A builder of packing lines sells about 12 cells a year to firms that pack cream in small tins. Their people group the tins by hand and can't keep up with the filler. They need a top-loading packaging cell with delta robots. It lifts loose tins from above, turns the print to the front and sets them down in groups of four. Some groups wait longer than others, and formats change often. The belts, carton erector and closer belong to the line and aren't part of this order.

The cell stands in a dry hall at 10 to 35 °C and is wiped down daily. Operators must see and reach the work from both long sides, and opening any guard must stop all motion (EN ISO 13849, PL d).

The builder is a machine shop with its own welding and sheet-metal work. It spends at most €5,000 on tooling for any one part, and two fitters build each cell. Parts and labour should stay below €280,000.

| Target or limit | Value |
|---|---|
| Tins set down | 240 a minute |
| Tin | 73 mm across, foot 71 mm, 28 mm high, 100 g |
| Payload of each robot | 3 kg |
| Tool flange | ISO 9409-1-31.5-4-M5 |
| Working space of each robot | 900 mm across, 200 mm high |
| Placing error | 1 mm at most |
| Length, depth, height | 5.0, 1.9, 3.1 m at most |
| Mass | 3,000 kg at most |
| Customer's gate | 2.5 m wide and high; nothing longer than 4.0 m |
| Belt opening in each end | 320 × 150 mm, middle 895 mm above the floor; tunnel screws at 400 × 110 mm |
| Supplies | 400 V three-phase from 32 A sockets; air at 6 bar |

**Design reasoning**

**How many robots, and how hard they work**

The longest regular move is about 500 mm across the cell. At 30 m/s² it takes 2√(0.5/30) = 0.26 s. Two such moves, four vertical strokes of 40 mm at 0.07 s each and 0.15 s for the vacuum make about 0.96 s, or 62 tins a minute. Four robots give 250. Three would need a cycle of 0.75 s.

The worst load is 3 kg of payload plus about 2 kg of platform, tool, telescope and rods. That is 150 N sideways. With the arms' share I design the frame for 200 N per robot.

**Fitting it through the gate and into the floor space**

| Choice | Taken | Rejected, and why |
|---|---|---|
| Frame | two modules of 2,200 mm, 12 mm apart | one frame of 4.4 m: the gate allows 4.0 m |
| Cabinets | in the roof | behind the cell: 1.71 + 0.42 = 2.13 m deep, limit 1.9 m. At both ends: 4.44 + 0.84 = 5.28 m long, limit 5.0 m |
| Transport | 16 separate shuttles on an oval of linear motors | a chain: one waiting group stops them all |
| Tool rotation | motor on the robot's base, telescopic shaft | motor on the platform: more moving mass and a flexing cable |
| Upper arm | cored aluminium casting | carbon shell: lighter, but 144 hand lay-ups a year work against the cost aim |

The robots hang, so the floor below stays free for the track and both long sides open fully with glass doors. Each module has its own cabinet and its own 32 A inlet. The cabinets sit above 2.16 m, so work there risks a fall; the manual demands a platform with a rail. On a cabinet door a main switch would sit at 2.5 m, 0.6 m above what EN 60204-1 allows, so each module has its switch in its right front post, 1.6 m up.

**A frame that doesn't sway**

I allow 0.3 mm of sway when two robots reverse together. Each of a module's four posts then takes 100 N at its head, with its foot free to tilt. A tube of 120 × 120 × 5 gives 100 × 2040³ / (3 × 210,000 × 4.9 × 10⁶) = 0.28 mm. The window for a main switch, 60 × 78 mm, adds about 0.01 mm to its post. This takes the head as rigid; the beams' bending and the braces' help are still to be worked out. A tube of 100 × 100 × 4 gives 0.6 mm. Walls of 10 mm would add about 0.6 t over 35 m of tube and break the mass limit.

Each robot hangs on three pads from two cross beams of 80 × 120 × 5. If one beam carried a whole robot of about 65 kg at mid-span, it would sag 0.05 mm. The three pads are faced to one plane after welding.

**Arms, rods and the turning tool**

The upper arms are 320 mm long, the forearms 850 mm. The working cylinder is 1,100 mm across and 250 mm high.

| Axis | Needs | Has |
|---|---|---|
| Shoulder | 150 N at an effective lever of 0.37 m (near the centre, 40 mm above picking height) = 56 N·m, plus 6 N·m for weight; about 400°/s | 3.6 N·m × 35 × 0.94 = 118 N·m, peak 230; 514°/s |
| Tool | half a turn in 0.2 s: 0.00375 kg·m² × 314 rad/s² = 1.2 N·m; 1,800°/s | 1.27 × 10 × 0.95 = 12 N·m; 1,800°/s |
| Shuttle | about 1.9 kg loaded, at 20 m/s²: 38 N | 60 N |

The shoulder table leaves out the inertia of rotor and arm; the peak torque has to cover that.

Seven M6 screws clamp each arm to its gearbox flange: 7 × 12 kN × 0.15 × 25 mm = 315 N·m by friction, against 230. At that peak the elbow sees 230 / 0.32 = 720 N. Taken as a box 40 mm high, the arm carries 16 MPa midway, before the notches of its core holes; fatigue there is still to be calculated.

The forearms are pairs of carbon tubes with open acetal cups on 16 mm steel balls, held by springs. In a crash the rods should come off before they break; that is to be tested.

The telescope has two outer tubes and one inner tube, and runs from 634 to 1,102 mm between its joints. At the 16 N·m peak each outer tube takes 16 / 0.044 = 364 N. The worst place for the load is a third of the way along its free 502 mm. With glued ends that gives 364 × 502 × 4/27 / 199 = 136 MPa, which the tube's maker must confirm. Vacuum enters between two shaft seals in the platform, so the tool turns without end.

**Setting tins into moving nests**

Each carrier has four nests of 74 mm, so a 71 mm foot has 1.5 mm all round. Gearbox backlash of 3 arcmin moves the tool about ±0.36 mm over a nest 300 mm from the robot's axis (0.83 m × 1.5 arcmin, all three arms adding up). A puck 59.2 mm wide in a 60 mm lane adds ±0.4 mm. With 0.29 mm of frame sway that is 1.05 mm, over the limit. The pucks must fit their lane more closely; how closely the curves allow is to be worked out.

**What the shop makes**

With 12 cells a year, most parts come from sawn, cut or machined stock. Special tools are few: the arm's pattern and core box, the cover's forming tool and the die for the door section.

| Pieces | Material | Process | What it asks of the shape |
|---|---|---|---|
| Frame, track stands | S235 | sawn tube, cut plate, welded, painted | straight or mitred cuts; precise threads after welding |
| Roof panels, cabinets | DC01, 1.5 and 2 mm | laser, bend, powder coat | one inside radius |
| Base plates, brackets, carriers | 6061-T6 | routed or milled, anodised | flat stock |
| Platforms, tool spindles | 7075-T6 | milled, turned | bearing seats in line |
| Upper arms | A356 | sand-cast round one core, milled | 1.5° draft, two core openings |
| Ball studs | stainless 420 | turned, hardened, ground | a relief behind the thread |
| Cups, pucks | acetal | turned, milled | keeps its size in damp air |
| Drive covers | ABS | thermoformed in pairs | 3° draft |
| Tool bodies, board hoods | PA12 | powder-printed | no tooling |
| Track bed | 6061-T6 | sawn channel, laser-cut deck | no paint under the motors |
| Lane guides, skirts | stainless 304 | sawn or bent bar, laser-cut sheet | wiped clean |

I buy servo motors, gearboxes, track motors, universal joints, carbon tubes, glass, locks, drives and controls.

**Cables and hoses**

Power and encoder cables come down through rubber plates in the roof to fixed motors, so none crosses a robot joint. Only a 6 mm vacuum hose follows one arm and one rod. Leads for buttons, main switches and track, and the robots' air hoses, run inside the posts. The shoulder brakes release only when the safety controller and either the drive or a set-up button agree. Any stop or opened door acts on both modules, removes torque, cuts the track's supply and vents the air.

**Building it and getting back in**

1. Stand the two frames on their feet, level them and bolt them together.
2. Lift each finished robot until its two dowels enter the pads, and tighten three M16 from above, beside the cross beams.
3. Close the roof; fit cabinets and panels.
4. Bolt down the stands, then beams, decks, motors and guides. Set the shuttles in from above.
5. Fit the air unit, buttons, main switches, touch panel, doors and end panes. Two fitters need lifting gear for frames, robots, cabinets and the 56 kg end panes.

One shoulder drive comes out downward once its rods, cover and plugs are off and two M10 screws are out. The manual puts a lifter under it first, or over 10 kg drops on the fitter; the same goes for a whole robot. A whole base is harder: with the roof closed, only 325 mm remain above the mounting pads for key and hands.

**Check against the brief**

| Target | Verdict |
|---|---|
| 240 tins a minute | missed for now: about 125 while the robots must also empty the carriers; 250 calculated with a transfer, to be tested |
| 3 kg load | to be tested at the rim of the working space; torque suffices near the centre |
| Tool flange | met: four M5 on 31.5 mm, pilot 20 mm |
| 900 × 200 mm working space | met: the two outer robots must stay clear of the end panes and have 450 mm toward them, half of 900. Hung 1,090 mm apart, the robots of a module would leave them 430; at 1,050 mm each hangs 20 mm nearer to the module's middle: 430 + 20 = 450. The inner two have 1,100 × 250 |
| 1 mm placing error | missed on paper: 1.05 mm from backlash, lane play and sway; to be tested once the pucks fit closer |
| Length, depth, height | met without transfer and camera: 4.44, 1.71, 2.75 m, with screws and handles; to be checked again once both have their places |
| 3,000 kg | estimated at 2,700 without the transfer, which leaves 300 for it; to be weighed |
| Gate | met: frame 2.20 × 1.61 × 2.16 m, longest piece 3.50 m; the roof goes on inside |
| Belt opening | met: 320 × 150 mm, middle at 895 mm, screws at 400 × 110 mm |
| Supplies | met: about 10 kW in the busier module, 17 kW behind its 25 A breaker; air unit for 6 bar |
| View and reach | met: four glass doors on each long side |
| Format changes | open: the nests fit one tin size. The buyer must name the formats; another size needs 16 other carriers |
| 10 to 35 °C, wiped daily | not shown: cabinet heat is to be worked out, and the buyer asked for the cleaning agent, as the deck is bare aluminium |
| PL d stop | to be calculated from the parts' failure data, then tested |
| €280,000; €5,000 tooling | not costed; cast arms, stock sections and bought drives serve it |

Weak spots; the controls deal with the overlap and the telescope's reach, the rest stay open:

- The track closes inside the guards. Until there is a transfer, robots must also lift filled groups out, which halves the net rate. The cell needs its own, lifting four tins at once 240 / 4 = 60 times a minute; its place and cost are to be worked out.
- The cell has no camera. Until it has one, the line must report where each tin lies and which way its print faces. The cell must get its own camera over the incoming belt; whether it reads every print from above is to be tested.
- Neighbouring working circles overlap by 50 mm in a module and lie 62 mm apart between the modules. The tools are 84 mm across, so the controller keeps all neighbours apart.
- The telescope can't follow all three arms to one end of their range together. The safety controller holds the platform inside its cylinder, jogging included.
- The slim telescope will twist at peak torque. How much is to be tested.
- The left module's main switch sits between the two middle front doors. With both fully open, their handles leave a gap of 292 − 2 × 65 = 162 mm, 0.8 m in front of the switch, so one door must be pushed shut to reach it. The switch must move to that module's left front post, above the stop button.

The model that follows has neither the transfer nor the camera; nothing is released before both are in it.

design.py (build123d, millimetres) builds the pieces and their assembly, and ends with product, the parts list, where each made piece names the folder of its shop programs. Part 1 of 5:

FILE: design.py
"""Top-loading packaging cell: two modules, four hanging four-axis delta robots, one shuttle track."""

import functools
import itertools
import math
from collections import defaultdict, namedtuple

from build123d import *


# Module frame
MODULE_W, MODULE_GAP, DEPTH = 2200, 12, 1600
MODULE_X = (-(MODULE_W + MODULE_GAP) / 2, (MODULE_W + MODULE_GAP) / 2)
POST_Z, FRAME_TOP, CELL_TOP = 120, 2160, 2750
Tube = namedtuple("Tube", "w h wall r")
FRAME_TUBE, CROSS_TUBE = Tube(120, 120, 5, 10), Tube(80, 120, 5, 10)
RAIL_TUBE, BRACE_TUBE, STAND_TUBE = Tube(80, 80, 4, 8), Tube(60, 60, 3, 6), Tube(50, 50, 4, 6)
POST_X, POST_Y = (MODULE_W - FRAME_TUBE.w) / 2, (DEPTH - FRAME_TUBE.w) / 2
OPENING_W, OPENING_D = MODULE_W - 2 * FRAME_TUBE.w, DEPTH - 2 * FRAME_TUBE.w
POST_L, BEAM_Z, LINTEL = FRAME_TOP - POST_Z, FRAME_TOP - FRAME_TUBE.h / 2, FRAME_TOP - FRAME_TUBE.h
BRACE_LEG, BRACE_INSET = 382, 20
FLOOR_RAIL_Y, FLOOR_RAIL_Z = 245, 170
FOOT_PLATE_T, FOOT_D, FOOT_H, FOOT_THREAD = 15, 100, 36, 24
TIE_BOLTS, END_PANE_SCREWS = (-400, 400), (-560, 0, 560)
TIE_PLATE, TIE_SLEEVE_D, TIE_SLEEVE_WALL = (190, 60, 8), 24, 3
POST_OUTLET_Z, POST_OUTLET_D, ARM_OUTLET_D = 330, 50, 24
HANGER_T, HANGER_BACK, HANGER_HEAD, HANGER_FOOT, HANGER_HALF = 8, -56, -4, 60, 50
PAD_T, PAD_X, PAD_HALF = 15, (-66, 70), 60
CROSS_BEAM_X = (-223, 356)  # from each robot's axis
MOUNT_SCREW_X, MOUNT_DOWEL, MOUNT_DOWEL_L = 31, 10, 24  # a straight key reaches the screw between the beams
RAIL_BOSS_D, RAIL_BOSS_L = 20, 16

# Glass: every screw passes in a rubber grommet with a steel sleeve; holes to EN 12150
GLASS_HOLE, GROMMET_D, GROMMET_T, GROMMET_BORE, GLASS_WASHER_T = 14, 25, 1.5, 7, 1.5
BELT_PORT, BELT_PORT_Z, PORT_SCREWS, PORT_COVER = (320, 150), 895, (400, 110), (440, 190, 8)

# Guard doors, drawn about the pivot at half height
DOOR_GAP, DOOR_H, DOOR_OPEN = 3, 1895, 90
PIVOT_X, PIVOT_Y, PIVOT_D = OPENING_W / 2 - 20, 789, 12
PROFILE_R, PROFILE_TO, PROFILE_BORE, PROFILE_STEP = 16, 64, 18, 18
PANE_T, PANE_FROM, STRIP_W, STRIP_T = 8, 20, 42, 6
PANE_INSIDE, GLASS_GRIP = GROMMET_T + PANE_T, PANE_T + 2 * GROMMET_T
PANE_SCREW_X, PANE_SCREWS = 43, (-800, -400, 0, 400, 800)
HANDLE_D, HANDLE_L, HANDLE_X, HANDLE_OFF, HANDLE_POSTS = 30, 1400, PIVOT_X - 78, 35, (-490, 0, 490)
DOOR_BUSH_D, DOOR_BUSH_L, DOOR_BUSH_COLLAR = 20, 24, 2
DOOR_Z = POST_Z + DOOR_BUSH_COLLAR + DOOR_H / 2
PIVOT_BLOCK_H, PIVOT_BLOCK_R, PIVOT_SCREWS = 20, 18, (40, 72)
PIVOT_THREAD, PIVOT_PIN_L, PIVOT_KEY, PIVOT_PIN_HEAD = 16, 40, 19, 4
DOOR_STOP_AT, DOOR_STOP_D, STOP_ARM_T, STOP_ARM_SCREWS = (250, 30), 30, 6, (27, 56)
LOCK_X, LOCK_L, LOCK_W, LOCK_H, LOCK_SCREWS, LOCK_PLATE_T = 132, 136, 40, 78, (-80, 80), 3

# Operating points
BUTTON_Z, BUTTON_PITCH, BUTTON_PLATE, BUTTON_SCREWS, BUTTON_THREAD = 1380, 70, (72, 204, 3), (54, 186), 22
SWITCH_Z, SWITCH_PANEL, SWITCH_PANEL_SCREWS, SWITCH_WINDOW = 1600, (76, 112, 3), (44, 98), (60, 78)  # EN 60204-1: at most 1900 up
PANEL_ARM_Y, PANEL_ARM_Z, PANEL_ARM_D, PANEL_ARM_WALL, PANEL_ARM_BEND = -722, 1275, 48, 3, 72
COUPLING_L, COUPLING_D, COUPLING_SCREWS, ARM_GRIP = 200, 70, (34, 86), 100
PANEL_X, PANEL_Z, PANEL_SIZE, SCREEN_SIZE = 386, 1350, (390, 36, 310), (368, 284)
PANEL_FACE, PANEL_BACK, PANEL_GAP = 66, 32, 6  # from the arm's axis; the face stands in a window of the door

# Roof band and cabinets
ROOF_T, SHEET_T, SHEET_R = 2, 1.5, 1.5
BAND_Z = FRAME_TOP + ROOF_T
BAND_H, BAND_GAP, BAND_FOOT, BAND_RIM = CELL_TOP - BAND_Z, 4, 80, 25
CABINET_W, CABINET_D, CABINET_LIP, CABINET_DOOR_T = 1184, 400, 25, 20
CABINET_SCREWS, BAND_SCREWS, SIDE_SCREWS = (-500, -170, 170, 500), (-930, -700, 700, 930), (-450, 450)
ROOF_HOLE, ROOF_HOLE_Y, POST_HOLE, POST_HOLE_X, POST_HOLE_Y = 100, 85, 50, POST_X - 10, POST_Y + 10
EARTH_STUD_L, ROOF_STUD = 15, (-350, -200)
VENT, VENT_CUT, VENT_T, VENT_SLATS, VENT_DROP = 255, 224, 14, 13, 131
HINGE_RISE, HINGE_W, HINGE_H, LATCH_X, LATCH_RISE = 197, 22, 32, 70, 231
KNUCKLE_R, HINGE_LUG, HINGE_OPEN, QUARTER_TURN = 5, 6, 120, 90

# Delta robot. A leg is drawn with x outward and its drive on the -y side.
ROBOT_PITCH = 1050  # leaves the outer robots 450 toward the end panes
LEG_ANGLES = (180, -60, 60)
SHOULDER_R, SHOULDER_Z = 200, 1720
ARM_LENGTH, FOREARM_LENGTH = 320, 850
WRIST_R, ROD_SPACING = 50, 100
SHOULDER_RANGE = (-45, 102)  # degrees below level
POSES = (((105, 190, 950), 0), ((0, 0, 1020), 60), ((-80, -195, 1015), 80), ((170, -150, 950), -25))

BASE_Z, BASE_T = 1800, 20
BASE_LOBE = ((121, -200), (121, -396), (279, -396), (279, -30), (190, -30), (190, 60))
BASE_CORNER, BASE_BORE = 12, 70
MOUNT_ALONG, CABLE_ALONG, CABLE_HOLE, GROMMET_GRIP = 330, 190, 76, 0.6
# The buffer meets the arm's back squarely, two degrees beyond the range
BUFFER_R, BUFFER_RISE, BUFFER_SLANT, BUFFER_D, BUFFER_H = 208, 14, 50, 25, 15
BUFFER_BAR, BUFFER_BAR_FROM, BUFFER_SCREWS = 30, 130, (142, 176)

# Shoulder drive, drawn with y up and z from the arm's middle toward the motor
BASE_ABOVE = BASE_Z - SHOULDER_Z
BRACKET_R, BRACKET_FROM, BRACKET_TO, LIP_TO, GUSSET_TO = 79, 34, 54, 60, 100
GUSSET_FOOT = 12
BRACKET_SCREWS, BRACKET_DOWELS = (-55, 55), (-25, 25)
# Flange gearbox of size 90: output ISO 9409-1-50-7-M6, pilot 90 h7, eight M5 on 109
FLANGE_Z, FLANGE_D, FLANGE_PCD, FLANGE_SCREWS, FLANGE_DOWEL_ANGLE = 24, 63, 50, 7, 45
GEAR_NOSE, GEAR_PILOT, GEAR_FLANGE_D, GEAR_FLANGE_T, GEAR_PCD, GEAR_SCREWS = 30, 90, 118, 7, 109, 8
GEAR_RATIO, GEAR_ROOM, CARRIER_TO = 35, 78, 96
# Servo motor with IEC flange 90, pilot 80, four M6 on 100, shaft 19
MOTOR_Z, MOTOR_SQUARE, MOTOR_PILOT, MOTOR_PCD, MOTOR_SHAFT, MOTOR_FLANGE_T = 140, 90, 80, 100, 19, 10
MOTOR_CORNERS = 118
BRAKE_Z, ENCODER_Z, MOTOR_END = 280, 315, 345
PLUG_PITCH, PLUG_SEAT, BRAKE_PLUG_X = 40, 48, 20
Plug = namedtuple("Plug", "thread grip nut body length")
M23_PLUG, M12_PLUG = Plug(23, 10, 27, 24, 70), Plug(12, 8, 15, 13, 35)
COVER_R, COVER_WALL, COVER_DRAFT, COVER_PLAY = 68, 2, 3, 0.4
COVER_BULGE, BULGE_FROM, COVER_ROUND = 38, 160, 320
COVER_SCREW_DROP, CLIP_T, CLIP_W, CLIP_LEG, CLIP_GAP = 22, 3, 16, 34, 0.5

# Brake board under its hood, on the base plate beside the third leg
BOARD, BOARD_SCREWS, BOARD_Z, BOARD_AT = (70, 46, 1.6), (60, 36), 5, (60, -135)
BUTTON_AT, LED_AT, INLET_PLUGS, BRAKE_PLUGS = (22, 0), (22, 8.5), (-7, 8), (-13, 0, 13)
HOOD_WALL, HOOD_ROOM, HOOD_PLAY, HOOD_SCREWS, HOOD_EAR_T = 2, 10, 0.5, (-44, 44), 4

# Upper arm: x along it, its lower and upper edge, its half width
ARM_ROWS = ((0, -28, 34, 21), (45, -18, 50, 21), (90, 3, 57, 21), (140, 13, 56, 21), (190, 13, 49, 21), (250, 4, 34, 22), (290, -5, 21, 23), (320, -11, 11, 23))
ARM_FULLNESS, ARM_WALL, ARM_DRAFT = 3.2, 4.5, 1.5
ARM_ROOM, ARM_CORE_R = (65, 260), 3  # hollow between these
ARM_CORE_HOLES, ARM_CORE_HOLE_D = (100, 225), 16
HUB_D, HUB_HALF, HUB_POCKET_D, HUB_SEAT = 86, 28, 68, -3
HUB_PILOT = FLANGE_D + 0.1  # milled with play on the bought flange, so that pilot and dowel go in together
HUB_RING_D, HUB_RING_BORE, HUB_RING_T = 64, 36, 3
ELBOW_D = 28

# Ball joints and forearms
BALL_D, BALL_NECK, STUD_REACH, STUD_COLLAR, STUD_COLLAR_T, STUD_FLATS, STUD_THREAD, STUD_THREAD_L = 16, 8, 24, 14, 6, 11, 8, 14
LUG_HALF = ROD_SPACING / 2 - STUD_REACH
CUP_D, CUP_DEPTH, CUP_PLAY = 20, 7, 0.06
CUP_FACE = 2.75  # along the rod the cup ends 70 degrees from its pole, so that a crash cams it off against the springs
CUP_CHEEK, CUP_GAP = 1.5, 15.92  # across the rod two cheeks click over the ball, and keep it on until the springs are hooked
SOCKET_D, SOCKET_EYE, SOCKET_NECK, SOCKET_COLLAR = 28, 10, 14, 18
COLLAR_FROM, COLLAR_TO, SPIGOT_L = 28, 56, 25
ROD_D, ROD_BORE, GLUE_GAP = 16, 14, 0.08
SPRING_AT, SPRING_SIDE, SPRING_D, SPRING_WIRE, SPRING_COILS, SPRING_STRETCH = 38, 14, 10, 1.6, 36, 20
SPRING_PIN_D, SPRING_PIN_L, SPRING_GROOVE_D, SPRING_GROOVE_W = 5, 36, 3.6, 2
SPRING_FITTED = ROD_SPACING - SPRING_PIN_D
HOSE_D, HOSE_TIES, TIE_W = 6, range(140, 700, 90), 3.6
# Each robot's hose loop above its ejector: the higher the arm stands, the more it holds of the hose that the lowered arm takes
HOSE_LOOPS = (70, 130, 130, 70)

# Platform and tool; z = 0 at the centres of the balls
LUG_T, PLATFORM_BOSS, PLATFORM_BOTTOM, PLATFORM_WAIST = 18, 46, -35, 30
BEARING_BORE, BEARING_D, BEARING_W, BEARING_RING = 15, 32, 9, 20.4  # 6002-2RS
BEARING_SEAT = BEARING_D - 0.02  # N7
LIP_BORE, CHAMBER_D, PORT_Z, PORT_FLAT, AIR_BORE, LOW_BEARING_Z = 28, 20, -15, 22, 5, -33
SEAL_D, SEAL_W, SEAL_GAP = 24, 5, 0.5  # shaft seal 15 x 24 x 5
O_RING_BORE, O_RING_CORD, O_RING_GROOVE = 10, 2.5, (3.3, 1.5)
SPACER_D, SPACER_T = 20, 3
TOOL_Z, TOOL_FLANGE_D, TOOL_FLANGE_T, TOOL_PCD, TOOL_PILOT = -44, 40, 7, 31.5, 20  # ISO 9409-1-31.5-4-M5
TOOL_D, TOOL_H, TOOL_ROOF, TOOL_RECESS, SUCKER_D = 84, 48, 22, 68, 60

# Fourth axis
ADAPTER_D, ADAPTER_T, ADAPTER_PCD = 150, 25, 124
TURN_GEAR_D, TURN_GEAR_L, TURN_PILOT, TURN_PCD, TURN_RATIO = 60, 85, 40, 52, 10
TURN_MOTOR_PILOT, TURN_MOTOR_PCD, TURN_MOTOR_L, TURN_ENCODER_L = 50, 70, 115, 28
JOINT_D, JOINT_REACH, JOINT_BORE, JOINT_GRIP, JOINT_PIN_AT, JOINT_PIN_D = 28, 36, 14, 18, 27, 4  # DIN 808, bore 14
TOP_JOINT_Z = 1785
LOW_JOINT_Z = LUG_T / 2 + SPACER_T + JOINT_REACH
SLIDE_ROD_D, SLIDE_ROD_BORE, SLIDE_ROD_L, SLIDE_ROD_X = 14, 10, 550, 22
BLOCK_L, BLOCK_W, BLOCK_H, BLOCK_CORNER, BUSH_D = 66, 24, 26, 8, 16
BLOCK_GROOVE_W, BLOCK_GROOVE_DEPTH = 6, 1.5
HEAD_SOCKET, SLIDE_BUFFER_D, SLIDE_BUFFER_T = 22, 22, 4

# Shuttle track: straights of 250 and 1000, quarter curves, and a siding behind the left module
TRACK_X, TRACK_HALF, TRACK_Y, CURVE_R = 30, 1750, 250, 125
LONG, SHORT = 1000, 250
SIDING_FROM, SIDING_Y, TRACK_SEAM = -1500, 500, -250
DECK_Z, DECK_T, DECK_CHAMFER = 640, 10, 95
MOTOR_W, MOTOR_H, MOTOR_SCREW_IN, MOTOR_SCREW_END = 80, 65, 28, 60
TRACK_TOP = DECK_Z + DECK_T + MOTOR_H
LANE, GUIDE_T, GUIDE_H, GUIDE_GAP, GUIDE_SCREW_Z = 60, 6, 30, 0.4, 15
LINK_L, LINK_H, LINK_T, LINK_SCREW = 34, 14, 4, 9
MOTOR_PIN_D, MOTOR_PIN_L, MOTOR_PIN_END = 6, 8, 25
CHANNEL_H, CHANNEL_W, CHANNEL_T, END_BEAM_L = 150, 60, 7, 370
SKIRT_Y, SKIRT_SCREW_DROP = TRACK_Y + MOTOR_W / 2, (15, 65)
SKIRT_SCREWS, END_SKIRT_SCREWS = (-1625, -1375, -500, -125, 500, 1000, 1625), (-120, 120)
STAND_W, STAND_D, STAND_TOP, STAND_PLATE_T, STAND_NOTCH, STAND_SCREWS = 390, 570, 440, 10, 200, (240, 448)
RISER_W, RISER_D, RISER_H, RISER_Y, RISER_SCREWS, LUG_H, LUG_SHEET = 60, 40, 36, 255, (-18, 18), 46, 8
AIR_UNIT_SCREWS = (70, 140)

# Shuttle: two swivelling pucks under one carrier; z = 0 on the motors
PUCK_PITCH, PUCK_FLOOR, PUCK_HEAD, PUCK_HEAD_Z, PUCK_TOP = 94, 2, (64, 70), 33, 52
# Four lobes steer a puck between the guides, and its waist clears the inner guide of a curve
PUCK_W, LOBE_PITCH, LOBE_R, PUCK_WAIST, WAIST_R = 59.2, 42, 8, 52, 10
PUCK_PATH_R = CURVE_R - 1.8  # where the lobes keep a puck's middle in a curve
WHEEL_D, WHEEL_W, WHEEL_STUD, WHEEL_Y = 19, 6, 10, 19.5
MAGNET, MAGNET_GAP, MAGNET_SCREWS = (40, 30, 4.5), 0.5, (-13, 13)
CARRIER, CARRIER_T, NEST_D, NEST_DEPTH, NEST_PITCH = 190, 15, 74, 12, (90, 94)
TIN_D, TIN_H = 73, 28
FRONT_SHUTTLES = (-1655, -1250, -850, -465, -40, 370, 755, 1080, 1510)
CURVE_SHUTTLES = (-36, 45)  # degrees round the two curves at the right
REAR_SHUTTLES = (1525, 1145, 765, 385, 10)
LOADED_SHUTTLES = 4

# Metric threads and screw heads: pitch, clearance hole, cap head, key
PITCH = {3: 0.5, 4: 0.7, 5: 0.8, 6: 1, 8: 1.25, 10: 1.5, 12: 1.75, 16: 2, 24: 3}
CLEAR = {3: 3.4, 4: 4.5, 5: 5.5, 6: 6.6, 8: 9, 10: 11, 12: 13.5, 16: 17.5}
CAP_HEAD = {3: 5.5, 4: 7, 5: 8.5, 6: 10, 8: 13, 10: 16, 12: 18, 16: 24}
KEY = {3: 2.5, 4: 3, 5: 4, 6: 5, 8: 6, 10: 8, 12: 10, 16: 14}
BUTTON_HEAD = {4: (7.6, 2.2, 2.5), 5: (9.5, 2.75, 3), 6: (10.5, 3.3, 4)}
FLAT_HEAD = {4: 8.96}
LEAD_IN = 0.4
BUSH_PRESS = 0.04  # polymer bushes come that much over their bore

UP, DOWN, RIGHT, LEFT, BACK, FRONT = (0, 0, 1), (0, 0, -1), (1, 0, 0), (-1, 0, 0), (0, 1, 0), (0, -1, 0)
ON = (Align.CENTER, Align.CENTER, Align.MIN)
UNDER = (Align.CENTER, Align.CENTER, Align.MAX)

# A hole from its mouth inward. kind: "drill", "ream" or "tap"; a blind one ends in the drill's point.
Bore = namedtuple("Bore", "at along d depth kind blind", defaults=("drill", False))


def tan(degrees):
    return math.tan(math.radians(degrees))


def polar(radius, angle):
    return radius * math.cos(math.radians(angle)), radius * math.sin(math.radians(angle))


def circle_of(pcd, count, start=0):
    return [polar(pcd / 2, start + 360 * k / count) for k in range(count)]


def turned(point, angle):
    return tuple(Vector(*point).rotate(Axis.Z, angle))[:2]


def core_size(bore):
    """The drill that goes before the tap or the reamer."""
    return {"tap": round(bore.d - PITCH.get(bore.d, 1.5) + 0.01, 1), "ream": bore.d - (0.2 if bore.d <= 13 else 0.5), "drill": bore.d}[bore.kind]


def core_depth(bore):
    """How deep the drill's full diameter goes in a blind hole."""
    return bore.depth + {"tap": 3 * PITCH.get(bore.d, 1.5), "ream": 0.5, "drill": 0}[bore.kind]


def drill(bores):
    """Takes the holes out of the part that is being built."""
    cuts = []
    for bore in bores:
        mouth = Plane(bore.at, z_dir=bore.along)
        cuts.append(Solid.make_cylinder(bore.d / 2, bore.depth, mouth))
        if bore.blind:
            r, deep = core_size(bore) / 2, core_depth(bore)
            if deep > bore.depth:
                cuts.append(Solid.make_cylinder(r, deep - bore.depth, mouth.offset(bore.depth)))
            cuts.append(Solid.make_cone(r, 0, 0.6 * r, mouth.offset(deep)))
    add(cuts, mode=Mode.SUBTRACT)


def spin(points, mode=Mode.ADD):
    """Revolves an outline of (radius, z) about z in the part that is being built."""
    with BuildSketch(Plane.XZ) as outline:
        with BuildLine():
            Polyline(*points, close=True)
        make_face()
    revolve(outline.sketch, Axis.Z, mode=mode)


def pad(outline, z0, z1, mode=Mode.ADD):
    """Extrudes a sketch from z0 to z1 in the part that is being built."""
    extrude(Pos(0, 0, z0) * outline, z1 - z0, dir=UP, mode=mode)


def disc(d, z0, z1, at=(0, 0), mode=Mode.ADD):
    with Locations((*at, z0)):
        Cylinder(d / 2, z1 - z0, align=ON, mode=mode)


def block(x, y, z, mode=Mode.ADD):
    """A box between two x, two y and two z."""
    with Locations((min(x), min(y), min(z))):
        Box(abs(x[1] - x[0]), abs(y[1] - y[0]), abs(z[1] - z[0]), align=Align.MIN, mode=mode)


def rounded(width, height, radius):
    with BuildSketch() as outline:
        RectangleRounded(width, height, radius)
    return outline.sketch


def shape_of(points, radius=0):
    with BuildSketch() as outline:
        with BuildLine():
            Polyline(*points, close=True)
        make_face()
        if radius:
            fillet(outline.vertices(), radius)
    return outline.sketch


def sector(radius, start, end):
    with BuildSketch() as outline:
        with BuildLine():
            ThreePointArc(polar(radius, start), polar(radius, (start + end) / 2), polar(radius, end))
            Polyline(polar(radius, end), (0, 0), polar(radius, start))
        make_face()
    return outline.sketch


def hexagon(across_flats):
    return shape_of(circle_of(across_flats / math.cos(math.radians(30)), 6))


def threads(bores, male=False, pitch=None):
    """The tapped holes or the threaded sockets of a piece, as the product lists them."""
    return [{"male": male, "d": b.d, "pitch": pitch or PITCH.get(b.d, 1.5), "from": list(b.at), "to": list(Vector(b.at) + Vector(b.along) * b.depth)} for b in bores if b.kind == "tap"]


def stud(d, z0, z1, pitch=None):
    return [{"male": True, "d": d, "pitch": pitch or PITCH[d], "from": [0, 0, z0], "to": [0, 0, z1]}]


# Standard parts


def make_cap_screw(d, length):
    with BuildPart() as screw:
        head = CAP_HEAD[d] / 2
        spin([(0, -length), (d / 2 - 0.4, -length), (d / 2, 0.4 - length), (d / 2, 0), (head, 0), (head, 0.9 * d), (head - 0.1 * d, d), (0, d)])
        pad(hexagon(KEY[d]), 0.45 * d, d, Mode.SUBTRACT)
    return screw.part


def make_button_screw(d, length):
    head, high, key = BUTTON_HEAD[d]
    with BuildPart() as screw:
        spin([(0, -length), (d / 2 - 0.4, -length), (d / 2, 0.4 - length), (d / 2, 0), (head / 2, 0), (head / 2, 0.15 * high), (0.42 * head, 0.55 * high), (0.26 * head, high), (0, high)])
        pad(hexagon(key), 0.4 * high, high, Mode.SUBTRACT)
    return screw.part


def make_flat_screw(d, length):
    head = FLAT_HEAD[d] / 2
    with BuildPart() as screw:
        spin([(0, -length), (d / 2 - 0.4, -length), (d / 2, 0.4 - length), (d / 2, d / 2 - head), (head, 0), (0, 0)])
        pad(hexagon(BUTTON_HEAD[d][2]), -0.4 * d, 0, Mode.SUBTRACT)
    return screw.part


def make_set_screw(d, length):
    with BuildPart() as screw:
        disc(d, -length, 0)
        chamfer(screw.edges().sort_by(Axis.Z)[0], 0.5)
        pad(hexagon(d / 2), -0.6 * d, 0, Mode.SUBTRACT)
    return screw.part


def make_dowel(d, length):
    with BuildPart() as dowel:
        disc(d, 0, length)
        chamfer(dowel.edges().filter_by(GeomType.CIRCLE), d / 10)
    return dowel.part


def make_ring(outside, bore, z0, z1):
    with BuildPart() as ring:
        disc(outside, z0, z1)
        disc(bore, z0, z1, mode=Mode.SUBTRACT)
    return ring.part


def make_plug(size):
    """A straight round plug with its coupling nut."""
    with BuildPart() as plug_body:
        disc(size.nut, 0, 2 * size.grip)
        disc(size.body, 2 * size.grip, size.length)
        chamfer(plug_body.edges().sort_by(Axis.Z)[-1], 2)
        disc(size.thread, 0, size.grip + 1, mode=Mode.SUBTRACT)
    return plug_body.part


def socket_for(size, at, along):
    return Bore(at, along, size.thread, size.grip, "tap")


def raise_sockets(sockets):
    """Stands the threaded sockets on the part that is being built."""
    add([Solid.make_cylinder(socket.d / 2, socket.depth, Plane(socket.at, z_dir=socket.along)) for socket in sockets])


def make_earth_stud():
    with BuildPart() as earth:
        disc(12, 0, 2)
        pad(hexagon(10), 2, 9)
        disc(6, 9, EARTH_STUD_L)
    return earth.part


def cable_entry(outline, wall, ways=()):
    """A rubber plate that snaps into a hole of that outline; each way grips one cable."""
    with BuildPart() as entry:
        pad(offset(outline, 4, mode=Mode.PRIVATE), 0, 4)
        pad(outline, -wall, 0)
        pad(offset(outline, 0.8, mode=Mode.PRIVATE), -wall - 3, -wall)
        drill([Bore((*at, 4), DOWN, d, wall + 7) for at, d in ways])
    return entry.part


# Bent sheet: a section given by its middle line, with one inside radius


def bent_section(points, thickness, radius):
    """The section of a strip whose middle line runs through the points."""
    with BuildSketch() as section:
        with BuildLine():
            FilletPolyline(*points, radius=radius + thickness / 2)
        trace(line_width=thickness)
    return section.sketch.clean()


def bent_strip(points, thickness, radius, z0, z1):
    with BuildPart() as strip:
        for face in bent_section(points, thickness, radius).faces():
            pad(face, z0, z1)
    return strip.part


CLIP_PATH = [(-CLIP_LEG, -CLIP_T / 2), (-CLIP_T / 2 / tan(45 - COVER_DRAFT / 2), -CLIP_T / 2), turned((-CLIP_T / 2, -CLIP_LEG), -COVER_DRAFT)]
CLIP_BORES = [Bore((-COVER_SCREW_DROP, 0, 0), FRONT, CLEAR[6], CLIP_T), Bore((*turned((0, -COVER_SCREW_DROP), -COVER_DRAFT), 0), (*polar(-1, -COVER_DRAFT), 0), 5, CLIP_T, "tap")]


def make_cover_clip():
    with BuildPart() as clip:
        add(bent_strip(CLIP_PATH, CLIP_T, CLIP_T, -CLIP_W / 2, CLIP_W / 2))
        drill(CLIP_BORES)
    return clip.part


def tray(width, height, bottom, top, left, right):
    """A panel with its face in the XZ plane and four flanges of those depths folded toward +y."""
    x, z, mid, corner = (width - SHEET_T) / 2, (height - SHEET_T) / 2, SHEET_T / 2, SHEET_T + SHEET_R
    with BuildPart() as panel:
        add(bent_strip([(-x, left), (-x, mid), (x, mid), (x, right)], SHEET_T, SHEET_R, corner - height / 2, height / 2 - corner))
        add(Rot(0, 90, 0) * bent_strip([(-z, top), (-z, mid), (z, mid), (z, bottom)], SHEET_T, SHEET_R, corner - width / 2, width / 2 - corner))
    return panel.part


def upright(y):
    """A sketch plane at y, with x to the right and the sketch's y up; it extrudes toward -y."""
    return Plane.XZ.offset(-y)


def grid(pitch):
    return [(a * pitch[0] / 2, b * pitch[1] / 2) for a in (-1, 1) for b in (-1, 1)]


# Robot base

CLIP_Z = COVER_ROUND + COVER_R - COVER_WALL + (BASE_ABOVE + COVER_BULGE) * tan(COVER_DRAFT) - CLIP_GAP
BRACKET_MID = (BRACKET_FROM + BRACKET_TO) / 2
EJECTOR_AT, EJECTOR_SCREWS, EJECTOR_PORT, EJECTOR_TOP = (-150, 95), (-38, 38), -16, 44


def on_legs(points):
    return [turned(point, angle) for angle in LEG_ANGLES for point in points]


def base_outline():
    return shape_of([turned(point, angle) for angle in sorted(LEG_ANGLES) for point in BASE_LOBE], BASE_CORNER)


MOUNTS = on_legs([(SHOULDER_R, -MOUNT_ALONG)])
MOUNT_SCREWS, MOUNT_DOWELS = [(x + MOUNT_SCREW_X, y) for x, y in MOUNTS], MOUNTS[:2]
BASE_WINDOWS = [((0, 0), BASE_BORE), *((at, CABLE_HOLE) for at in on_legs([(SHOULDER_R, -CABLE_ALONG)]))]
BASE_BORES = [
    Bore((*at, BASE_T), DOWN, d, BASE_T, kind)
    for spots, d, kind in (
        (on_legs([(SHOULDER_R + x, -BRACKET_MID) for x in BRACKET_SCREWS]), CLEAR[10], "drill"),
        (on_legs([(SHOULDER_R + x, -BRACKET_MID) for x in BRACKET_DOWELS]), 6, "ream"),
        (MOUNT_SCREWS, 16, "tap"),
        (on_legs([(x, 0) for x in BUFFER_SCREWS]), 8, "tap"),
        (on_legs([(SHOULDER_R, COVER_SCREW_DROP - CLIP_Z)]) + circle_of(ADAPTER_PCD, 3), 6, "tap"),
        ([(EJECTOR_AT[0] + x, EJECTOR_AT[1]) for x in EJECTOR_SCREWS], 4, "tap"),
        ([turned((BOARD_AT[0] + x, BOARD_AT[1]), LEG_ANGLES[2]) for x in HOOD_SCREWS], 4, "tap"),
    )
    for at in spots
] + [Bore((*at, BASE_T), DOWN, MOUNT_DOWEL, MOUNT_DOWEL_L / 2, "ream", True) for at in MOUNT_DOWELS]


def make_base_plate():
    with BuildPart() as plate:
        pad(base_outline(), 0, BASE_T)
        for at, d in BASE_WINDOWS:
            disc(d, 0, BASE_T, at, Mode.SUBTRACT)
        drill(BASE_BORES)
    return plate.part


def trough(radius, drop=0, draft=COVER_DRAFT, top=BASE_ABOVE):
    """A U about the shoulder axis, sunk by drop and open to the base plate."""
    side = radius + (top + drop) * tan(draft)
    with BuildSketch() as outline:
        with BuildLine():
            ThreePointArc((-radius, -drop), (0, -drop - radius), (radius, -drop))
            Polyline((radius, -drop), (side, top), (-side, top), (-radius, -drop))
        make_face()
    return outline.sketch


BRACKET_FACE_BORES = [Bore((*at, BRACKET_TO), DOWN, 5, 12, "tap", True) for at in circle_of(GEAR_PCD, GEAR_SCREWS, 22.5)]
BRACKET_EDGE_BORES = [
    *(Bore((x, BASE_ABOVE, BRACKET_MID), FRONT, 10, 23, "tap", True) for x in BRACKET_SCREWS),
    *(Bore((x, BASE_ABOVE, BRACKET_MID), FRONT, 6, 12, "ream", True) for x in BRACKET_DOWELS),
]
GUSSET_HEAD = GUSSET_FOOT + GUSSET_TO - LIP_TO


def make_drive_bracket():
    with BuildPart() as bracket:
        pad(trough(BRACKET_R, draft=0), BRACKET_FROM, GUSSET_TO)
        pad(trough(COVER_R + COVER_PLAY), BRACKET_TO, GUSSET_TO, Mode.SUBTRACT)
        with BuildSketch(Plane.YZ):
            Polygon((-BRACKET_R, LIP_TO), (GUSSET_FOOT, LIP_TO), (GUSSET_HEAD, GUSSET_TO), (-BRACKET_R, GUSSET_TO), align=None)
        extrude(amount=BRACKET_R, both=True, mode=Mode.SUBTRACT)
        disc(GEAR_PILOT, BRACKET_FROM, BRACKET_TO, mode=Mode.SUBTRACT)
        with Locations((0, 0, BRACKET_TO - LEAD_IN)):
            Cone(GEAR_PILOT / 2, GEAR_PILOT / 2 + LEAD_IN, LEAD_IN, align=ON, mode=Mode.SUBTRACT)
        drill(BRACKET_FACE_BORES + BRACKET_EDGE_BORES)
    return bracket.part


def cover_body(radius, start=BRACKET_TO, top=BASE_ABOVE):
    """The cover's shape: a trough that swells under the motor and ends in a round nose."""
    stations = [BULGE_FROM + (COVER_ROUND - BULGE_FROM) * k / 8 for k in range(9)]
    drops = [COVER_BULGE * (1 - math.cos(math.pi * k / 8)) / 2 for k in range(9)]
    with BuildPart() as shape:
        pad(trough(radius, top=top), start, BULGE_FROM)
        loft([Pos(0, 0, z) * trough(radius, drop, top=top) for z, drop in zip(stations, drops)])
        with BuildSketch(Plane.XY.offset(COVER_ROUND)):
            add(trough(radius, COVER_BULGE, top=top))
            split(bisect_by=Plane.YZ)
        revolve(axis=Axis((0, 0, COVER_ROUND), FRONT), revolution_arc=180)
    return shape.part


COVER_SCREW = Pos(0, BASE_ABOVE, CLIP_Z) * Rot(COVER_DRAFT, 0, 0) * Pos(0, -COVER_SCREW_DROP, CLIP_GAP + COVER_WALL)
COVER_BORES = [Bore(tuple((COVER_SCREW * Pos(0, 0, 1)).position), tuple(-Plane(COVER_SCREW).z_dir), CLEAR[5], COVER_WALL + 2)]


def make_drive_cover():
    with BuildPart() as cover:
        add(cover_body(COVER_R, BRACKET_TO + COVER_PLAY, BASE_ABOVE - COVER_PLAY))
        add(cover_body(COVER_R - COVER_WALL, BRACKET_TO - 1, BASE_ABOVE + 1), mode=Mode.SUBTRACT)
        drill(COVER_BORES)
    return cover.part


def make_cable_grommet():
    """Slit, so that it goes on round the plugs."""
    with BuildPart() as grommet:
        disc(CABLE_HOLE, -14, 0)
        disc(CABLE_HOLE + 12, 0, 12)
        drill([Bore((*at, 12), DOWN, d - GROMMET_GRIP, 26) for at, d in (((0, PLUG_PITCH / 2), M23_PLUG.body), ((0, -PLUG_PITCH / 2), M23_PLUG.body), ((BRAKE_PLUG_X, 0), 5.5))])
    return grommet.part


def make_arm_buffer():
    with BuildPart() as buffer:
        disc(BUFFER_D, 0, BUFFER_H)
        fillet(buffer.edges().sort_by(Axis.Z)[-1], 3)
        disc(8, -10, 0)
    return buffer.part


BUFFER_SEAT = Bore((BUFFER_R, 0, BUFFER_RISE), tuple(Vector(UP).rotate(Axis.Y, -BUFFER_SLANT)), 8, 12, "tap", True)
BUFFER_BLOCK_BORES = [BUFFER_SEAT, *(Bore((x, 0, BUFFER_BAR), DOWN, CLEAR[8], BUFFER_BAR) for x in BUFFER_SCREWS)]


def make_buffer_block():
    with BuildPart() as bar:
        block((BUFFER_BAR_FROM, BUFFER_R + BUFFER_BAR), (-BUFFER_BAR / 2, BUFFER_BAR / 2), (0, BUFFER_BAR))
        split(bisect_by=Plane(BUFFER_SEAT.at, z_dir=BUFFER_SEAT.along))
        drill(BUFFER_BLOCK_BORES)
    return bar.part


def make_brake_board():
    with BuildPart() as board:
        pad(rounded(*BOARD[:2], 2), 0, BOARD[2])
        for at in grid(BOARD_SCREWS):
            disc(3.2, 0, BOARD[2], at, Mode.SUBTRACT)
    return board.part


BOARD_TOP = BOARD_Z + BOARD[2]
BOARD_SCREWED = grid(BOARD_SCREWS)[::3]  # pegs stand in the other two holes
HOOD_TOP = BOARD_TOP + HOOD_ROOM + HOOD_WALL


def make_board_hood():
    length, width = (size + 2 * HOOD_PLAY for size in BOARD[:2])
    with BuildPart() as hood:
        pad(rounded(length + 2 * HOOD_WALL, width + 2 * HOOD_WALL, 4), 0, HOOD_TOP)
        pad(rounded(2 * HOOD_SCREWS[1] + 12, 14, 6), 0, HOOD_EAR_T)
        pad(rounded(length, width, 2), 0, HOOD_TOP - HOOD_WALL, Mode.SUBTRACT)
        for plugs, side in ((INLET_PLUGS, -1), (BRAKE_PLUGS, 1)):  # open to the top, for the plugs' screws
            block((plugs[0] - 7.5, plugs[-1] + 7.5), (side * (BOARD[1] / 2 - 2), side * width), (BOARD_Z, HOOD_TOP), Mode.SUBTRACT)
        for at in grid(BOARD_SCREWS):
            disc(7.5, BOARD_TOP, HOOD_TOP, at)
            if at in BOARD_SCREWED:
                disc(2.2, BOARD_TOP, BOARD_TOP + HOOD_ROOM, at, Mode.SUBTRACT)
            else:
                disc(2.8, BOARD_Z - 1, BOARD_TOP, at)
        for at, d in ((BUTTON_AT, 6), (LED_AT, 4), *(((x, 0), CLEAR[4]) for x in HOOD_SCREWS)):
            disc(d, 0, HOOD_TOP, at, Mode.SUBTRACT)
    return hood.part


def make_board_screw():
    with BuildPart() as screw:
        spin([(0, -9.5), (0.3, -9.5), (1.45, -7.2), (1.45, 0), (2.75, 0), (2.75, 1.4), (1.8, 2.4), (0, 2.4)])
    return screw.part


# Shoulder drive: bought planetary gearbox and servo motor

GEAR_MOTOR_BORES = [Bore((*at, MOTOR_Z), DOWN, 6, 14, "tap") for at in circle_of(MOTOR_PCD, 4, 45)]
SUN_SCREW = Bore((20, 0, MOTOR_Z - 22), LEFT, 6, 20 - MOTOR_SHAFT / 2 - 2.4, "tap")
FLANGE_DOWEL = polar(FLANGE_PCD / 2, FLANGE_DOWEL_ANGLE)
FLANGE_HOLES = circle_of(FLANGE_PCD, FLANGE_SCREWS + 1, FLANGE_DOWEL_ANGLE)[1:]
FLANGE_BORES = [*(Bore((*at, FLANGE_Z), UP, 6, 12, "tap") for at in FLANGE_HOLES), Bore((*FLANGE_DOWEL, FLANGE_Z), UP, 6, 7)]
# keyed sockets: M23 for power and encoder, M12 for the brake
MOTOR_SOCKETS = [*(socket_for(M23_PLUG, (0, PLUG_SEAT, CABLE_ALONG + side * PLUG_PITCH / 2), BACK) for side in (-1, 1)), socket_for(M12_PLUG, (BRAKE_PLUG_X, PLUG_SEAT, CABLE_ALONG), BACK)]


def motor_face(side, corner, notch=0):
    """A square motor section with its corners cut round, and notched where the screws pass."""
    with BuildSketch() as outline:
        Rectangle(side, side)
        Circle(corner / 2, mode=Mode.INTERSECT)
        if notch:
            with GridLocations(side, side, 2, 2):
                RectangleRounded(2 * notch, 2 * notch, notch / 3, mode=Mode.SUBTRACT)
    return outline.sketch


def keyed(d, key):
    """A shaft end with its DIN 6885 key."""
    with BuildSketch() as outline:
        Circle(d / 2)
        Rectangle(d / 2 + 0.4 * key, key, align=(Align.MIN, Align.CENTER))
    return outline.sketch


def make_gear_housing():
    with BuildPart() as housing:
        disc(GEAR_PILOT, GEAR_NOSE, MOTOR_Z - 16)
        disc(GEAR_FLANGE_D, BRACKET_TO, BRACKET_TO + GEAR_FLANGE_T)
        pad(motor_face(MOTOR_SQUARE, MOTOR_CORNERS), MOTOR_Z - 16, MOTOR_Z)
        spin([(0, GEAR_NOSE), (GEAR_ROOM / 2, GEAR_NOSE), (GEAR_ROOM / 2, CARRIER_TO + 1), (10.05, CARRIER_TO + 1), (10.05, CARRIER_TO + 7), (30, CARRIER_TO + 7), (30, MOTOR_Z - 4), (MOTOR_PILOT / 2, MOTOR_Z - 4), (MOTOR_PILOT / 2, MOTOR_Z), (0, MOTOR_Z)], Mode.SUBTRACT)
        drill(GEAR_MOTOR_BORES + [Bore(bore.at, UP, CLEAR[5], GEAR_FLANGE_T) for bore in BRACKET_FACE_BORES])
        drill([Bore(SUN_SCREW.at, RIGHT, 9, GEAR_PILOT / 2)])
    return housing.part


def make_gear_bearing():
    return make_ring(GEAR_ROOM, FLANGE_D + 0.06, GEAR_NOSE + 7, GEAR_NOSE + 27)


def make_gear_seal():
    with BuildPart() as seal:
        lip, heel, rim = FLANGE_D / 2 - 0.9, FLANGE_D / 2 + 2, GEAR_ROOM / 2
        spin([(lip, GEAR_NOSE + 6), (lip, GEAR_NOSE + 1), (heel, GEAR_NOSE), (rim, GEAR_NOSE), (rim, GEAR_NOSE + 7), (heel, GEAR_NOSE + 7)])
    return seal.part


def make_gear_carrier():
    with BuildPart() as carrier:
        disc(FLANGE_D, FLANGE_Z, GEAR_NOSE + 27.1)
        chamfer(carrier.edges().sort_by(Axis.Z)[0], 0.5)
        disc(GEAR_ROOM - 2, GEAR_NOSE + 27.1, CARRIER_TO)
        disc(21, CARRIER_TO - 34, CARRIER_TO, mode=Mode.SUBTRACT)
        drill(FLANGE_BORES)
    return carrier.part


def make_gear_sun():
    with BuildPart() as sun:
        disc(20, CARRIER_TO - 33, CARRIER_TO + 7.1)
        disc(40, CARRIER_TO + 7.1, MOTOR_Z - 5)
        pad(keyed(MOTOR_SHAFT, 6), MOTOR_Z - 33, MOTOR_Z - 5, Mode.SUBTRACT)
        drill([SUN_SCREW])
    return sun.part


def make_motor_stator():
    with BuildPart() as stator:
        disc(MOTOR_PILOT, MOTOR_Z - 3, MOTOR_Z)
        pad(motor_face(MOTOR_SQUARE, MOTOR_CORNERS), MOTOR_Z, MOTOR_Z + MOTOR_FLANGE_T)
        pad(motor_face(MOTOR_SQUARE, MOTOR_CORNERS, 17), MOTOR_Z + MOTOR_FLANGE_T, BRAKE_Z)
        disc(MOTOR_SHAFT + 0.1, MOTOR_Z - 3, BRAKE_Z, mode=Mode.SUBTRACT)
        disc(50, MOTOR_Z + 18, BRAKE_Z - 12, mode=Mode.SUBTRACT)
        drill([Bore(bore.at, UP, CLEAR[6], MOTOR_FLANGE_T) for bore in GEAR_MOTOR_BORES])
        raise_sockets([socket._replace(along=FRONT, d=socket.d + 3, depth=PLUG_SEAT - MOTOR_SQUARE / 2) for socket in MOTOR_SOCKETS])
        raise_sockets(MOTOR_SOCKETS)
    return stator.part


def make_motor_rotor():
    with BuildPart() as rotor:
        pad(keyed(MOTOR_SHAFT, 6), MOTOR_Z - 32, MOTOR_Z - 5)
        disc(MOTOR_SHAFT, MOTOR_Z - 5, MOTOR_END - 12)
        disc(49, MOTOR_Z + 18.1, BRAKE_Z - 12.1)
    return rotor.part


def make_motor_brake():
    with BuildPart() as brake:
        pad(motor_face(MOTOR_SQUARE, MOTOR_CORNERS, 17), BRAKE_Z, ENCODER_Z)
        disc(MOTOR_SHAFT + 0.1, BRAKE_Z, ENCODER_Z, mode=Mode.SUBTRACT)
    return brake.part


def make_motor_encoder():
    with BuildPart() as encoder:
        disc(72, ENCODER_Z, MOTOR_END)
        fillet(encoder.edges().sort_by(Axis.Z)[-1], 5)
        disc(MOTOR_SHAFT + 0.1, ENCODER_Z, MOTOR_END - 11, mode=Mode.SUBTRACT)
    return encoder.part




def arm_edges(x):
    """Lower edge, upper edge and half width at x, on a smooth curve through the rows."""
    k = max(i for i in range(len(ARM_ROWS) - 1) if ARM_ROWS[i][0] <= max(x, 0))
    before, a, b, after = (ARM_ROWS[min(max(i, 0), len(ARM_ROWS) - 1)] for i in range(k - 1, k + 3))
    span = b[0] - a[0]
    t = (x - a[0]) / span
    return [
        (1 + 2 * t) * (1 - t) ** 2 * a[i] + t * t * (3 - 2 * t) * b[i] + t * (1 - t) * span * ((1 - t) * (b[i] - before[i]) / (b[0] - before[0]) - t * (after[i] - a[i]) / (after[0] - a[0]))
        for i in (1, 2, 3)
    ]


def arm_section(x, wall):
    """A full oval across the arm; its halves lean in from the parting."""
    low, high, half = arm_edges(x)
    rise = [(b - a) / 2 for a, b in zip(arm_edges(x - 1), arm_edges(x + 1))]
    low, high, half = low + wall * math.hypot(1, rise[0]), high - wall * math.hypot(1, rise[1]), half - wall
    middle, depth, lean = (low + high) / 2, (high - low) / 2, half * tan(2 * ARM_DRAFT)
    edges = []
    for side in (1, -1):
        points = []
        for k in range(9):
            c, s = polar(1, 22.5 * k)
            scale_by = (abs(c) ** ARM_FULLNESS + abs(s) ** ARM_FULLNESS) ** (-1 / ARM_FULLNESS)
            points.append(Vector(x, middle + side * (depth - lean * s * scale_by) * c * scale_by, side * half * s * scale_by))
        edges.append(Edge.make_spline(points, [Vector(0, -side * lean, side * half), Vector(0, -side * lean, -side * half)]))
    return Wire(edges)


@functools.cache
def arm_body(start, end, wall=0):
    count = round((end - start) / 20)
    return Solid.make_loft([arm_section(start + (end - start) * k / count, wall) for k in range(count + 1)])


def boss(d, half, x=0):
    """A round boss with draft both ways from the parting."""
    with BuildPart() as shape:
        top = d / 2 - half * tan(ARM_DRAFT)
        spin([(0, -half), (top, -half), (d / 2, 0), (top, half), (0, half)])
    return Pos(x, 0, 0) * Rot(0, 0, 180 if x == 0 else 0) * shape.part


def arm_core_prints(beyond):
    """The two openings under the arm that carry the core."""
    prints = []
    for x in ARM_CORE_HOLES:
        low, high, _ = arm_edges(x)
        prints.append(Solid.make_cylinder(ARM_CORE_HOLE_D / 2, (high - low) / 2 + 6 + beyond, Plane((x, (low + high) / 2, 0), z_dir=FRONT)))
    return prints


def arm_core(beyond=0):
    with BuildPart() as core:
        add(arm_body(*ARM_ROOM, ARM_WALL))
        for end, side in zip(ARM_ROOM, (-1, 1)):
            rounding = [polar(ARM_CORE_R, angle) for angle in (0, 25, 50, 75)]
            add(Solid.make_loft([arm_section(end + side * beyond, ARM_WALL + ARM_CORE_R - out) for out, beyond in rounding]))
        add(arm_core_prints(beyond))
    return core.part


ARM_SCREW_BORES = [Bore((*at, FLANGE_Z), DOWN, CLEAR[6], FLANGE_Z - HUB_SEAT) for at in FLANGE_HOLES]
ARM_DOWEL_BORE = Bore((*FLANGE_DOWEL, FLANGE_Z), DOWN, 6, 11, "ream", True)
ELBOW_BORES = [Bore((ARM_LENGTH, 0, side * LUG_HALF), (0, 0, -side), STUD_THREAD, STUD_THREAD_L + 3, "tap", True) for side in (1, -1)]


def make_upper_arm():
    with BuildPart() as arm:
        add(arm_body(0, ARM_LENGTH))
        add(boss(HUB_D, HUB_HALF))
        add(boss(ELBOW_D, LUG_HALF, ARM_LENGTH))
        add(arm_core(), mode=Mode.SUBTRACT)
        disc(HUB_PILOT, FLANGE_Z, HUB_HALF, mode=Mode.SUBTRACT)
        disc(HUB_POCKET_D, -HUB_HALF, HUB_SEAT, mode=Mode.SUBTRACT)
        drill([*ARM_SCREW_BORES, ARM_DOWEL_BORE, *ELBOW_BORES])
    return arm.part


def make_hub_ring():
    """It spreads the load of seven screws of class 12.9 over the casting; at 12 kN each they hold 315 N m by friction."""
    with BuildPart() as ring:
        with BuildSketch():
            Circle(HUB_RING_D / 2)
            Circle(HUB_RING_BORE / 2, mode=Mode.SUBTRACT)
            with Locations(FLANGE_HOLES):
                Circle(CLEAR[6] / 2, mode=Mode.SUBTRACT)
        extrude(amount=HUB_RING_T)
    return ring.part


def make_core_plug():
    with BuildPart() as stopper:
        disc(ARM_CORE_HOLE_D, -7.5, 0.5)
        chamfer(stopper.edges().sort_by(Axis.Z)[0], 1)
    return stopper.part


# Ball joints and forearms


def neck_blend(ball, neck, radius):
    """Where a fillet leaves a ball and where it meets the neck, each as (radius, distance from the ball's centre)."""
    out, far = neck / 2 + radius, ball / 2 + radius
    along = math.sqrt(far**2 - out**2)
    return (out * ball / 2 / far, along * ball / 2 / far), (neck / 2, along)


STUD_RELIEF, STUD_RELIEF_D, STUD_RELIEF_R, STUD_FILLET, BALL_TOP = 2.5, 6.2, 0.5, 2, 7.4
STUD_SHANK = [
    (BALL_NECK / 2, STUD_COLLAR_T + 6 - STUD_REACH), (STUD_COLLAR / 2, STUD_COLLAR_T - 1 - STUD_REACH), (STUD_COLLAR / 2, -STUD_REACH),
    (STUD_RELIEF_D / 2, -STUD_REACH), (STUD_RELIEF_D / 2, -STUD_REACH - STUD_RELIEF), (STUD_THREAD / 2, -STUD_REACH - STUD_RELIEF),
    (STUD_THREAD / 2, 1 - STUD_REACH - STUD_THREAD_L), (STUD_THREAD / 2 - 1, -STUD_REACH - STUD_THREAD_L), (0, -STUD_REACH - STUD_THREAD_L),
]  # fmt: skip


def make_ball_stud():
    flat = (math.sqrt(BALL_D**2 / 4 - BALL_TOP**2), BALL_TOP)
    leaves, meets = ((r, -z) for r, z in neck_blend(BALL_D, BALL_NECK, STUD_FILLET))
    with BuildPart() as ball:
        with BuildSketch(Plane.XZ) as outline:
            with BuildLine():
                ThreePointArc(flat, (BALL_D / 2, 0), leaves)
                RadiusArc(leaves, meets, -STUD_FILLET)
                Polyline(meets, *STUD_SHANK, (0, BALL_TOP), flat)
            make_face()
            fillet(outline.vertices().filter_by_position(Axis.X, STUD_RELIEF_D / 2 - 0.01, STUD_RELIEF_D / 2 + 0.01), STUD_RELIEF_R)
        revolve(axis=Axis.Z)
        for side in (1, -1):
            block((-STUD_COLLAR, STUD_COLLAR), (side * STUD_FLATS / 2, side * STUD_COLLAR), (-STUD_REACH, -BALL_D / 2), Mode.SUBTRACT)
    return ball.part


CUP_PRESS = 0.08

def make_ball_cup():
    """Its x lies along the rod."""
    with BuildPart() as cup:
        disc(CUP_D + CUP_PRESS, -CUP_CHEEK, CUP_DEPTH)
        chamfer(cup.edges().sort_by(Axis.Z)[-1], 0.5)
        block((-CUP_D, CUP_D), (-CUP_GAP / 2, CUP_GAP / 2), (-CUP_CHEEK, CUP_FACE), Mode.SUBTRACT)
        Sphere((BALL_D + CUP_PLAY) / 2, mode=Mode.SUBTRACT)
        disc(SOCKET_EYE, 0, CUP_DEPTH, mode=Mode.SUBTRACT)
    return cup.part


SOCKET_FILLET, SPIGOT_D = 3, ROD_BORE - GLUE_GAP
SOCKET_SHANK = [
    (SOCKET_NECK / 2, COLLAR_FROM - 6), (SOCKET_COLLAR / 2, COLLAR_FROM), (SOCKET_COLLAR / 2, COLLAR_TO),
    (SPIGOT_D / 2, COLLAR_TO), (SPIGOT_D / 2, COLLAR_TO + SPIGOT_L - 1), (SPIGOT_D / 2 - 1, COLLAR_TO + SPIGOT_L), (0, COLLAR_TO + SPIGOT_L),
]  # fmt: skip
SOCKET_FLAT_TO = 16
SOCKET_HOLLOW = Bore((0, 0, COLLAR_TO + SPIGOT_L), DOWN, 10, SPIGOT_L + 6, "drill", True)
SOCKET_PIN_BORE = Bore((0, SOCKET_COLLAR / 2, SPRING_AT), FRONT, SPRING_PIN_D, SOCKET_COLLAR, "ream")


def make_rod_socket():
    """The ball's centre at the origin, the rod along z, open toward -x."""
    leaves, meets = neck_blend(SOCKET_D, SOCKET_NECK, SOCKET_FILLET)
    with BuildPart() as socket:
        with BuildSketch(Plane.XZ):
            with BuildLine():
                ThreePointArc((0, -SOCKET_D / 2), (SOCKET_D / 2, 0), leaves)
                RadiusArc(leaves, meets, SOCKET_FILLET)
                Polyline(meets, *SOCKET_SHANK, (0, -SOCKET_D / 2))
            make_face()
        revolve(axis=Axis.Z)
        block((-SOCKET_D, 0), (-SOCKET_D, SOCKET_D), (-SOCKET_D, SOCKET_FLAT_TO), Mode.SUBTRACT)
        drill([Bore((0, 0, 0), RIGHT, CUP_D, CUP_DEPTH), Bore((0, 0, 0), RIGHT, SOCKET_EYE, SOCKET_D), SOCKET_HOLLOW, SOCKET_PIN_BORE])
    return socket.part


def make_forearm_tube():
    return make_ring(ROD_D, ROD_BORE, COLLAR_TO, FOREARM_LENGTH - COLLAR_TO)


PIN_PRESS = 0.03


def make_spring_pin():
    with BuildPart() as pin:
        disc(SPRING_PIN_D + PIN_PRESS, -SPRING_PIN_L / 2, SPRING_PIN_L / 2)
        chamfer(pin.edges().filter_by(GeomType.CIRCLE), 0.5)
        for z in (-SPRING_SIDE, SPRING_SIDE):
            spin([(SPRING_GROOVE_D / 2, z - SPRING_GROOVE_W / 2), (SPRING_PIN_D, z - SPRING_GROOVE_W / 2), (SPRING_PIN_D, z + SPRING_GROOVE_W / 2), (SPRING_GROOVE_D / 2, z + SPRING_GROOVE_W / 2)], Mode.SUBTRACT)
    return pin.part


def make_rod_spring():
    return make_ring(SPRING_D, SPRING_D - 2 * SPRING_WIRE, 0, SPRING_FITTED)


HOSE_OFF = (ROD_D + HOSE_D) / 2


def round_rod_and_hose(play):
    lean = math.degrees(math.acos((ROD_D - HOSE_D) / 2 / HOSE_OFF))
    (x0, y0), (x1, y1) = (polar(d / 2 + play, lean) for d in (ROD_D, HOSE_D))
    with BuildSketch() as outline:
        with BuildLine():
            ThreePointArc((x0, y0), (-ROD_D / 2 - play, 0), (x0, -y0))
            ThreePointArc((HOSE_OFF + x1, -y1), (HOSE_OFF + HOSE_D / 2 + play, 0), (HOSE_OFF + x1, y1))
            for side in (1, -1):
                Line((x0, side * y0), (HOSE_OFF + x1, side * y1))
        make_face()
    return outline.sketch


def make_hose_tie():
    with BuildPart() as tie:
        pad(round_rod_and_hose(1), -TIE_W / 2, TIE_W / 2)
        block((-2.5, 2.5), (ROD_D / 2, ROD_D / 2 + 4), (-2.5, 2.5))
        pad(round_rod_and_hose(0), -TIE_W, TIE_W, Mode.SUBTRACT)
    return tie.part


# Platform, spindle and tool


def platform_outline():
    near, far = WRIST_R - LUG_T / 2, WRIST_R + LUG_T / 2
    with BuildSketch() as outline:
        with BuildLine():
            for angle in LEG_ANGLES:
                Polyline(*(turned(point, angle) for point in ((near, -LUG_HALF), (far, -LUG_HALF), (far, LUG_HALF), (near, LUG_HALF))))
                ThreePointArc(turned((near, LUG_HALF), angle), polar(PLATFORM_WAIST, angle + 60), turned((near, -LUG_HALF), angle + 120))
        make_face()
    return outline.sketch


PLATFORM_SIDE_BORES = [
    *(Bore((*turned((WRIST_R, side * LUG_HALF), angle), 0), (*turned((0, -side), angle), 0), STUD_THREAD, STUD_THREAD_L + 3, "tap", True) for angle in LEG_ANGLES for side in (1, -1)),
    Bore((-PORT_FLAT, 0, PORT_Z), RIGHT, 5, PORT_FLAT - BEARING_D / 2 + 1, "tap"),
]
PLATFORM_POCKETS, PLATFORM_POCKET_D, PLATFORM_POCKET_FLOOR = circle_of(64, 3, 60), 16, 4


def platform_boss():
    """Round, with a flat on which the hose fitting seals."""
    with BuildSketch() as outline:
        Circle(PLATFORM_BOSS / 2)
        with Locations((-PORT_FLAT, 0)):
            Rectangle(PLATFORM_BOSS, PLATFORM_BOSS, align=(Align.MAX, Align.CENTER), mode=Mode.SUBTRACT)
    return outline.sketch


def make_platform():
    with BuildPart() as platform:
        top = LUG_T / 2
        pad(platform_outline(), -top, top)
        pad(platform_boss(), PLATFORM_BOTTOM, -top)
        seat, room = BEARING_SEAT / 2, LIP_BORE / 2
        spin([(0, top), (seat + LEAD_IN, top), (seat, top - LEAD_IN), (seat, LOW_BEARING_Z), (room, LOW_BEARING_Z), (room, PLATFORM_BOTTOM), (0, PLATFORM_BOTTOM)], Mode.SUBTRACT)
        drill([*PLATFORM_SIDE_BORES, *(Bore((*at, top), DOWN, PLATFORM_POCKET_D, top + PLATFORM_POCKET_FLOOR) for at in PLATFORM_POCKETS)])
    return platform.part


def make_bearing_outer_ring():
    return make_ring(BEARING_D, BEARING_RING + 0.1, 0, BEARING_W)


def make_bearing_inner_ring():
    return make_ring(BEARING_RING, BEARING_BORE, 0, BEARING_W)


SLEEVE_D, SLEEVE_Z = BEARING_D - 0.06, (LOW_BEARING_Z + BEARING_W, LUG_T / 2 - BEARING_W)
SLEEVE_BORES = [Bore((-BEARING_D / 2, 0, PORT_Z), RIGHT, 4, (BEARING_D - CHAMBER_D) / 2 + 1)]
SEAL_SEATS = (SLEEVE_Z[0] + SEAL_GAP + SEAL_W, SLEEVE_Z[1] - SEAL_GAP - SEAL_W)


def make_bearing_sleeve():
    """It spaces the outer rings and holds two shaft seals, between which the vacuum passes to the spindle."""
    with BuildPart() as sleeve:
        add(make_ring(SLEEVE_D, CHAMBER_D, *SLEEVE_Z))
        disc(SEAL_D, SLEEVE_Z[0], SEAL_SEATS[0], mode=Mode.SUBTRACT)
        disc(SEAL_D, SEAL_SEATS[1], SLEEVE_Z[1], mode=Mode.SUBTRACT)
        drill(SLEEVE_BORES)
    return sleeve.part


def make_spindle_seal():
    with BuildPart() as seal:
        lip, heel, rim = BEARING_BORE / 2 - 0.6, BEARING_BORE / 2 + 1, SEAL_D / 2
        spin([(lip, 1.5), (heel, 0), (rim, 0), (rim, SEAL_W), (heel, SEAL_W), (lip, SEAL_W - 1.5)])
    return seal.part


def make_bearing_spacer():
    return make_ring(SPACER_D, BEARING_BORE + 0.1, 0, SPACER_T)


SLIP = 0.02
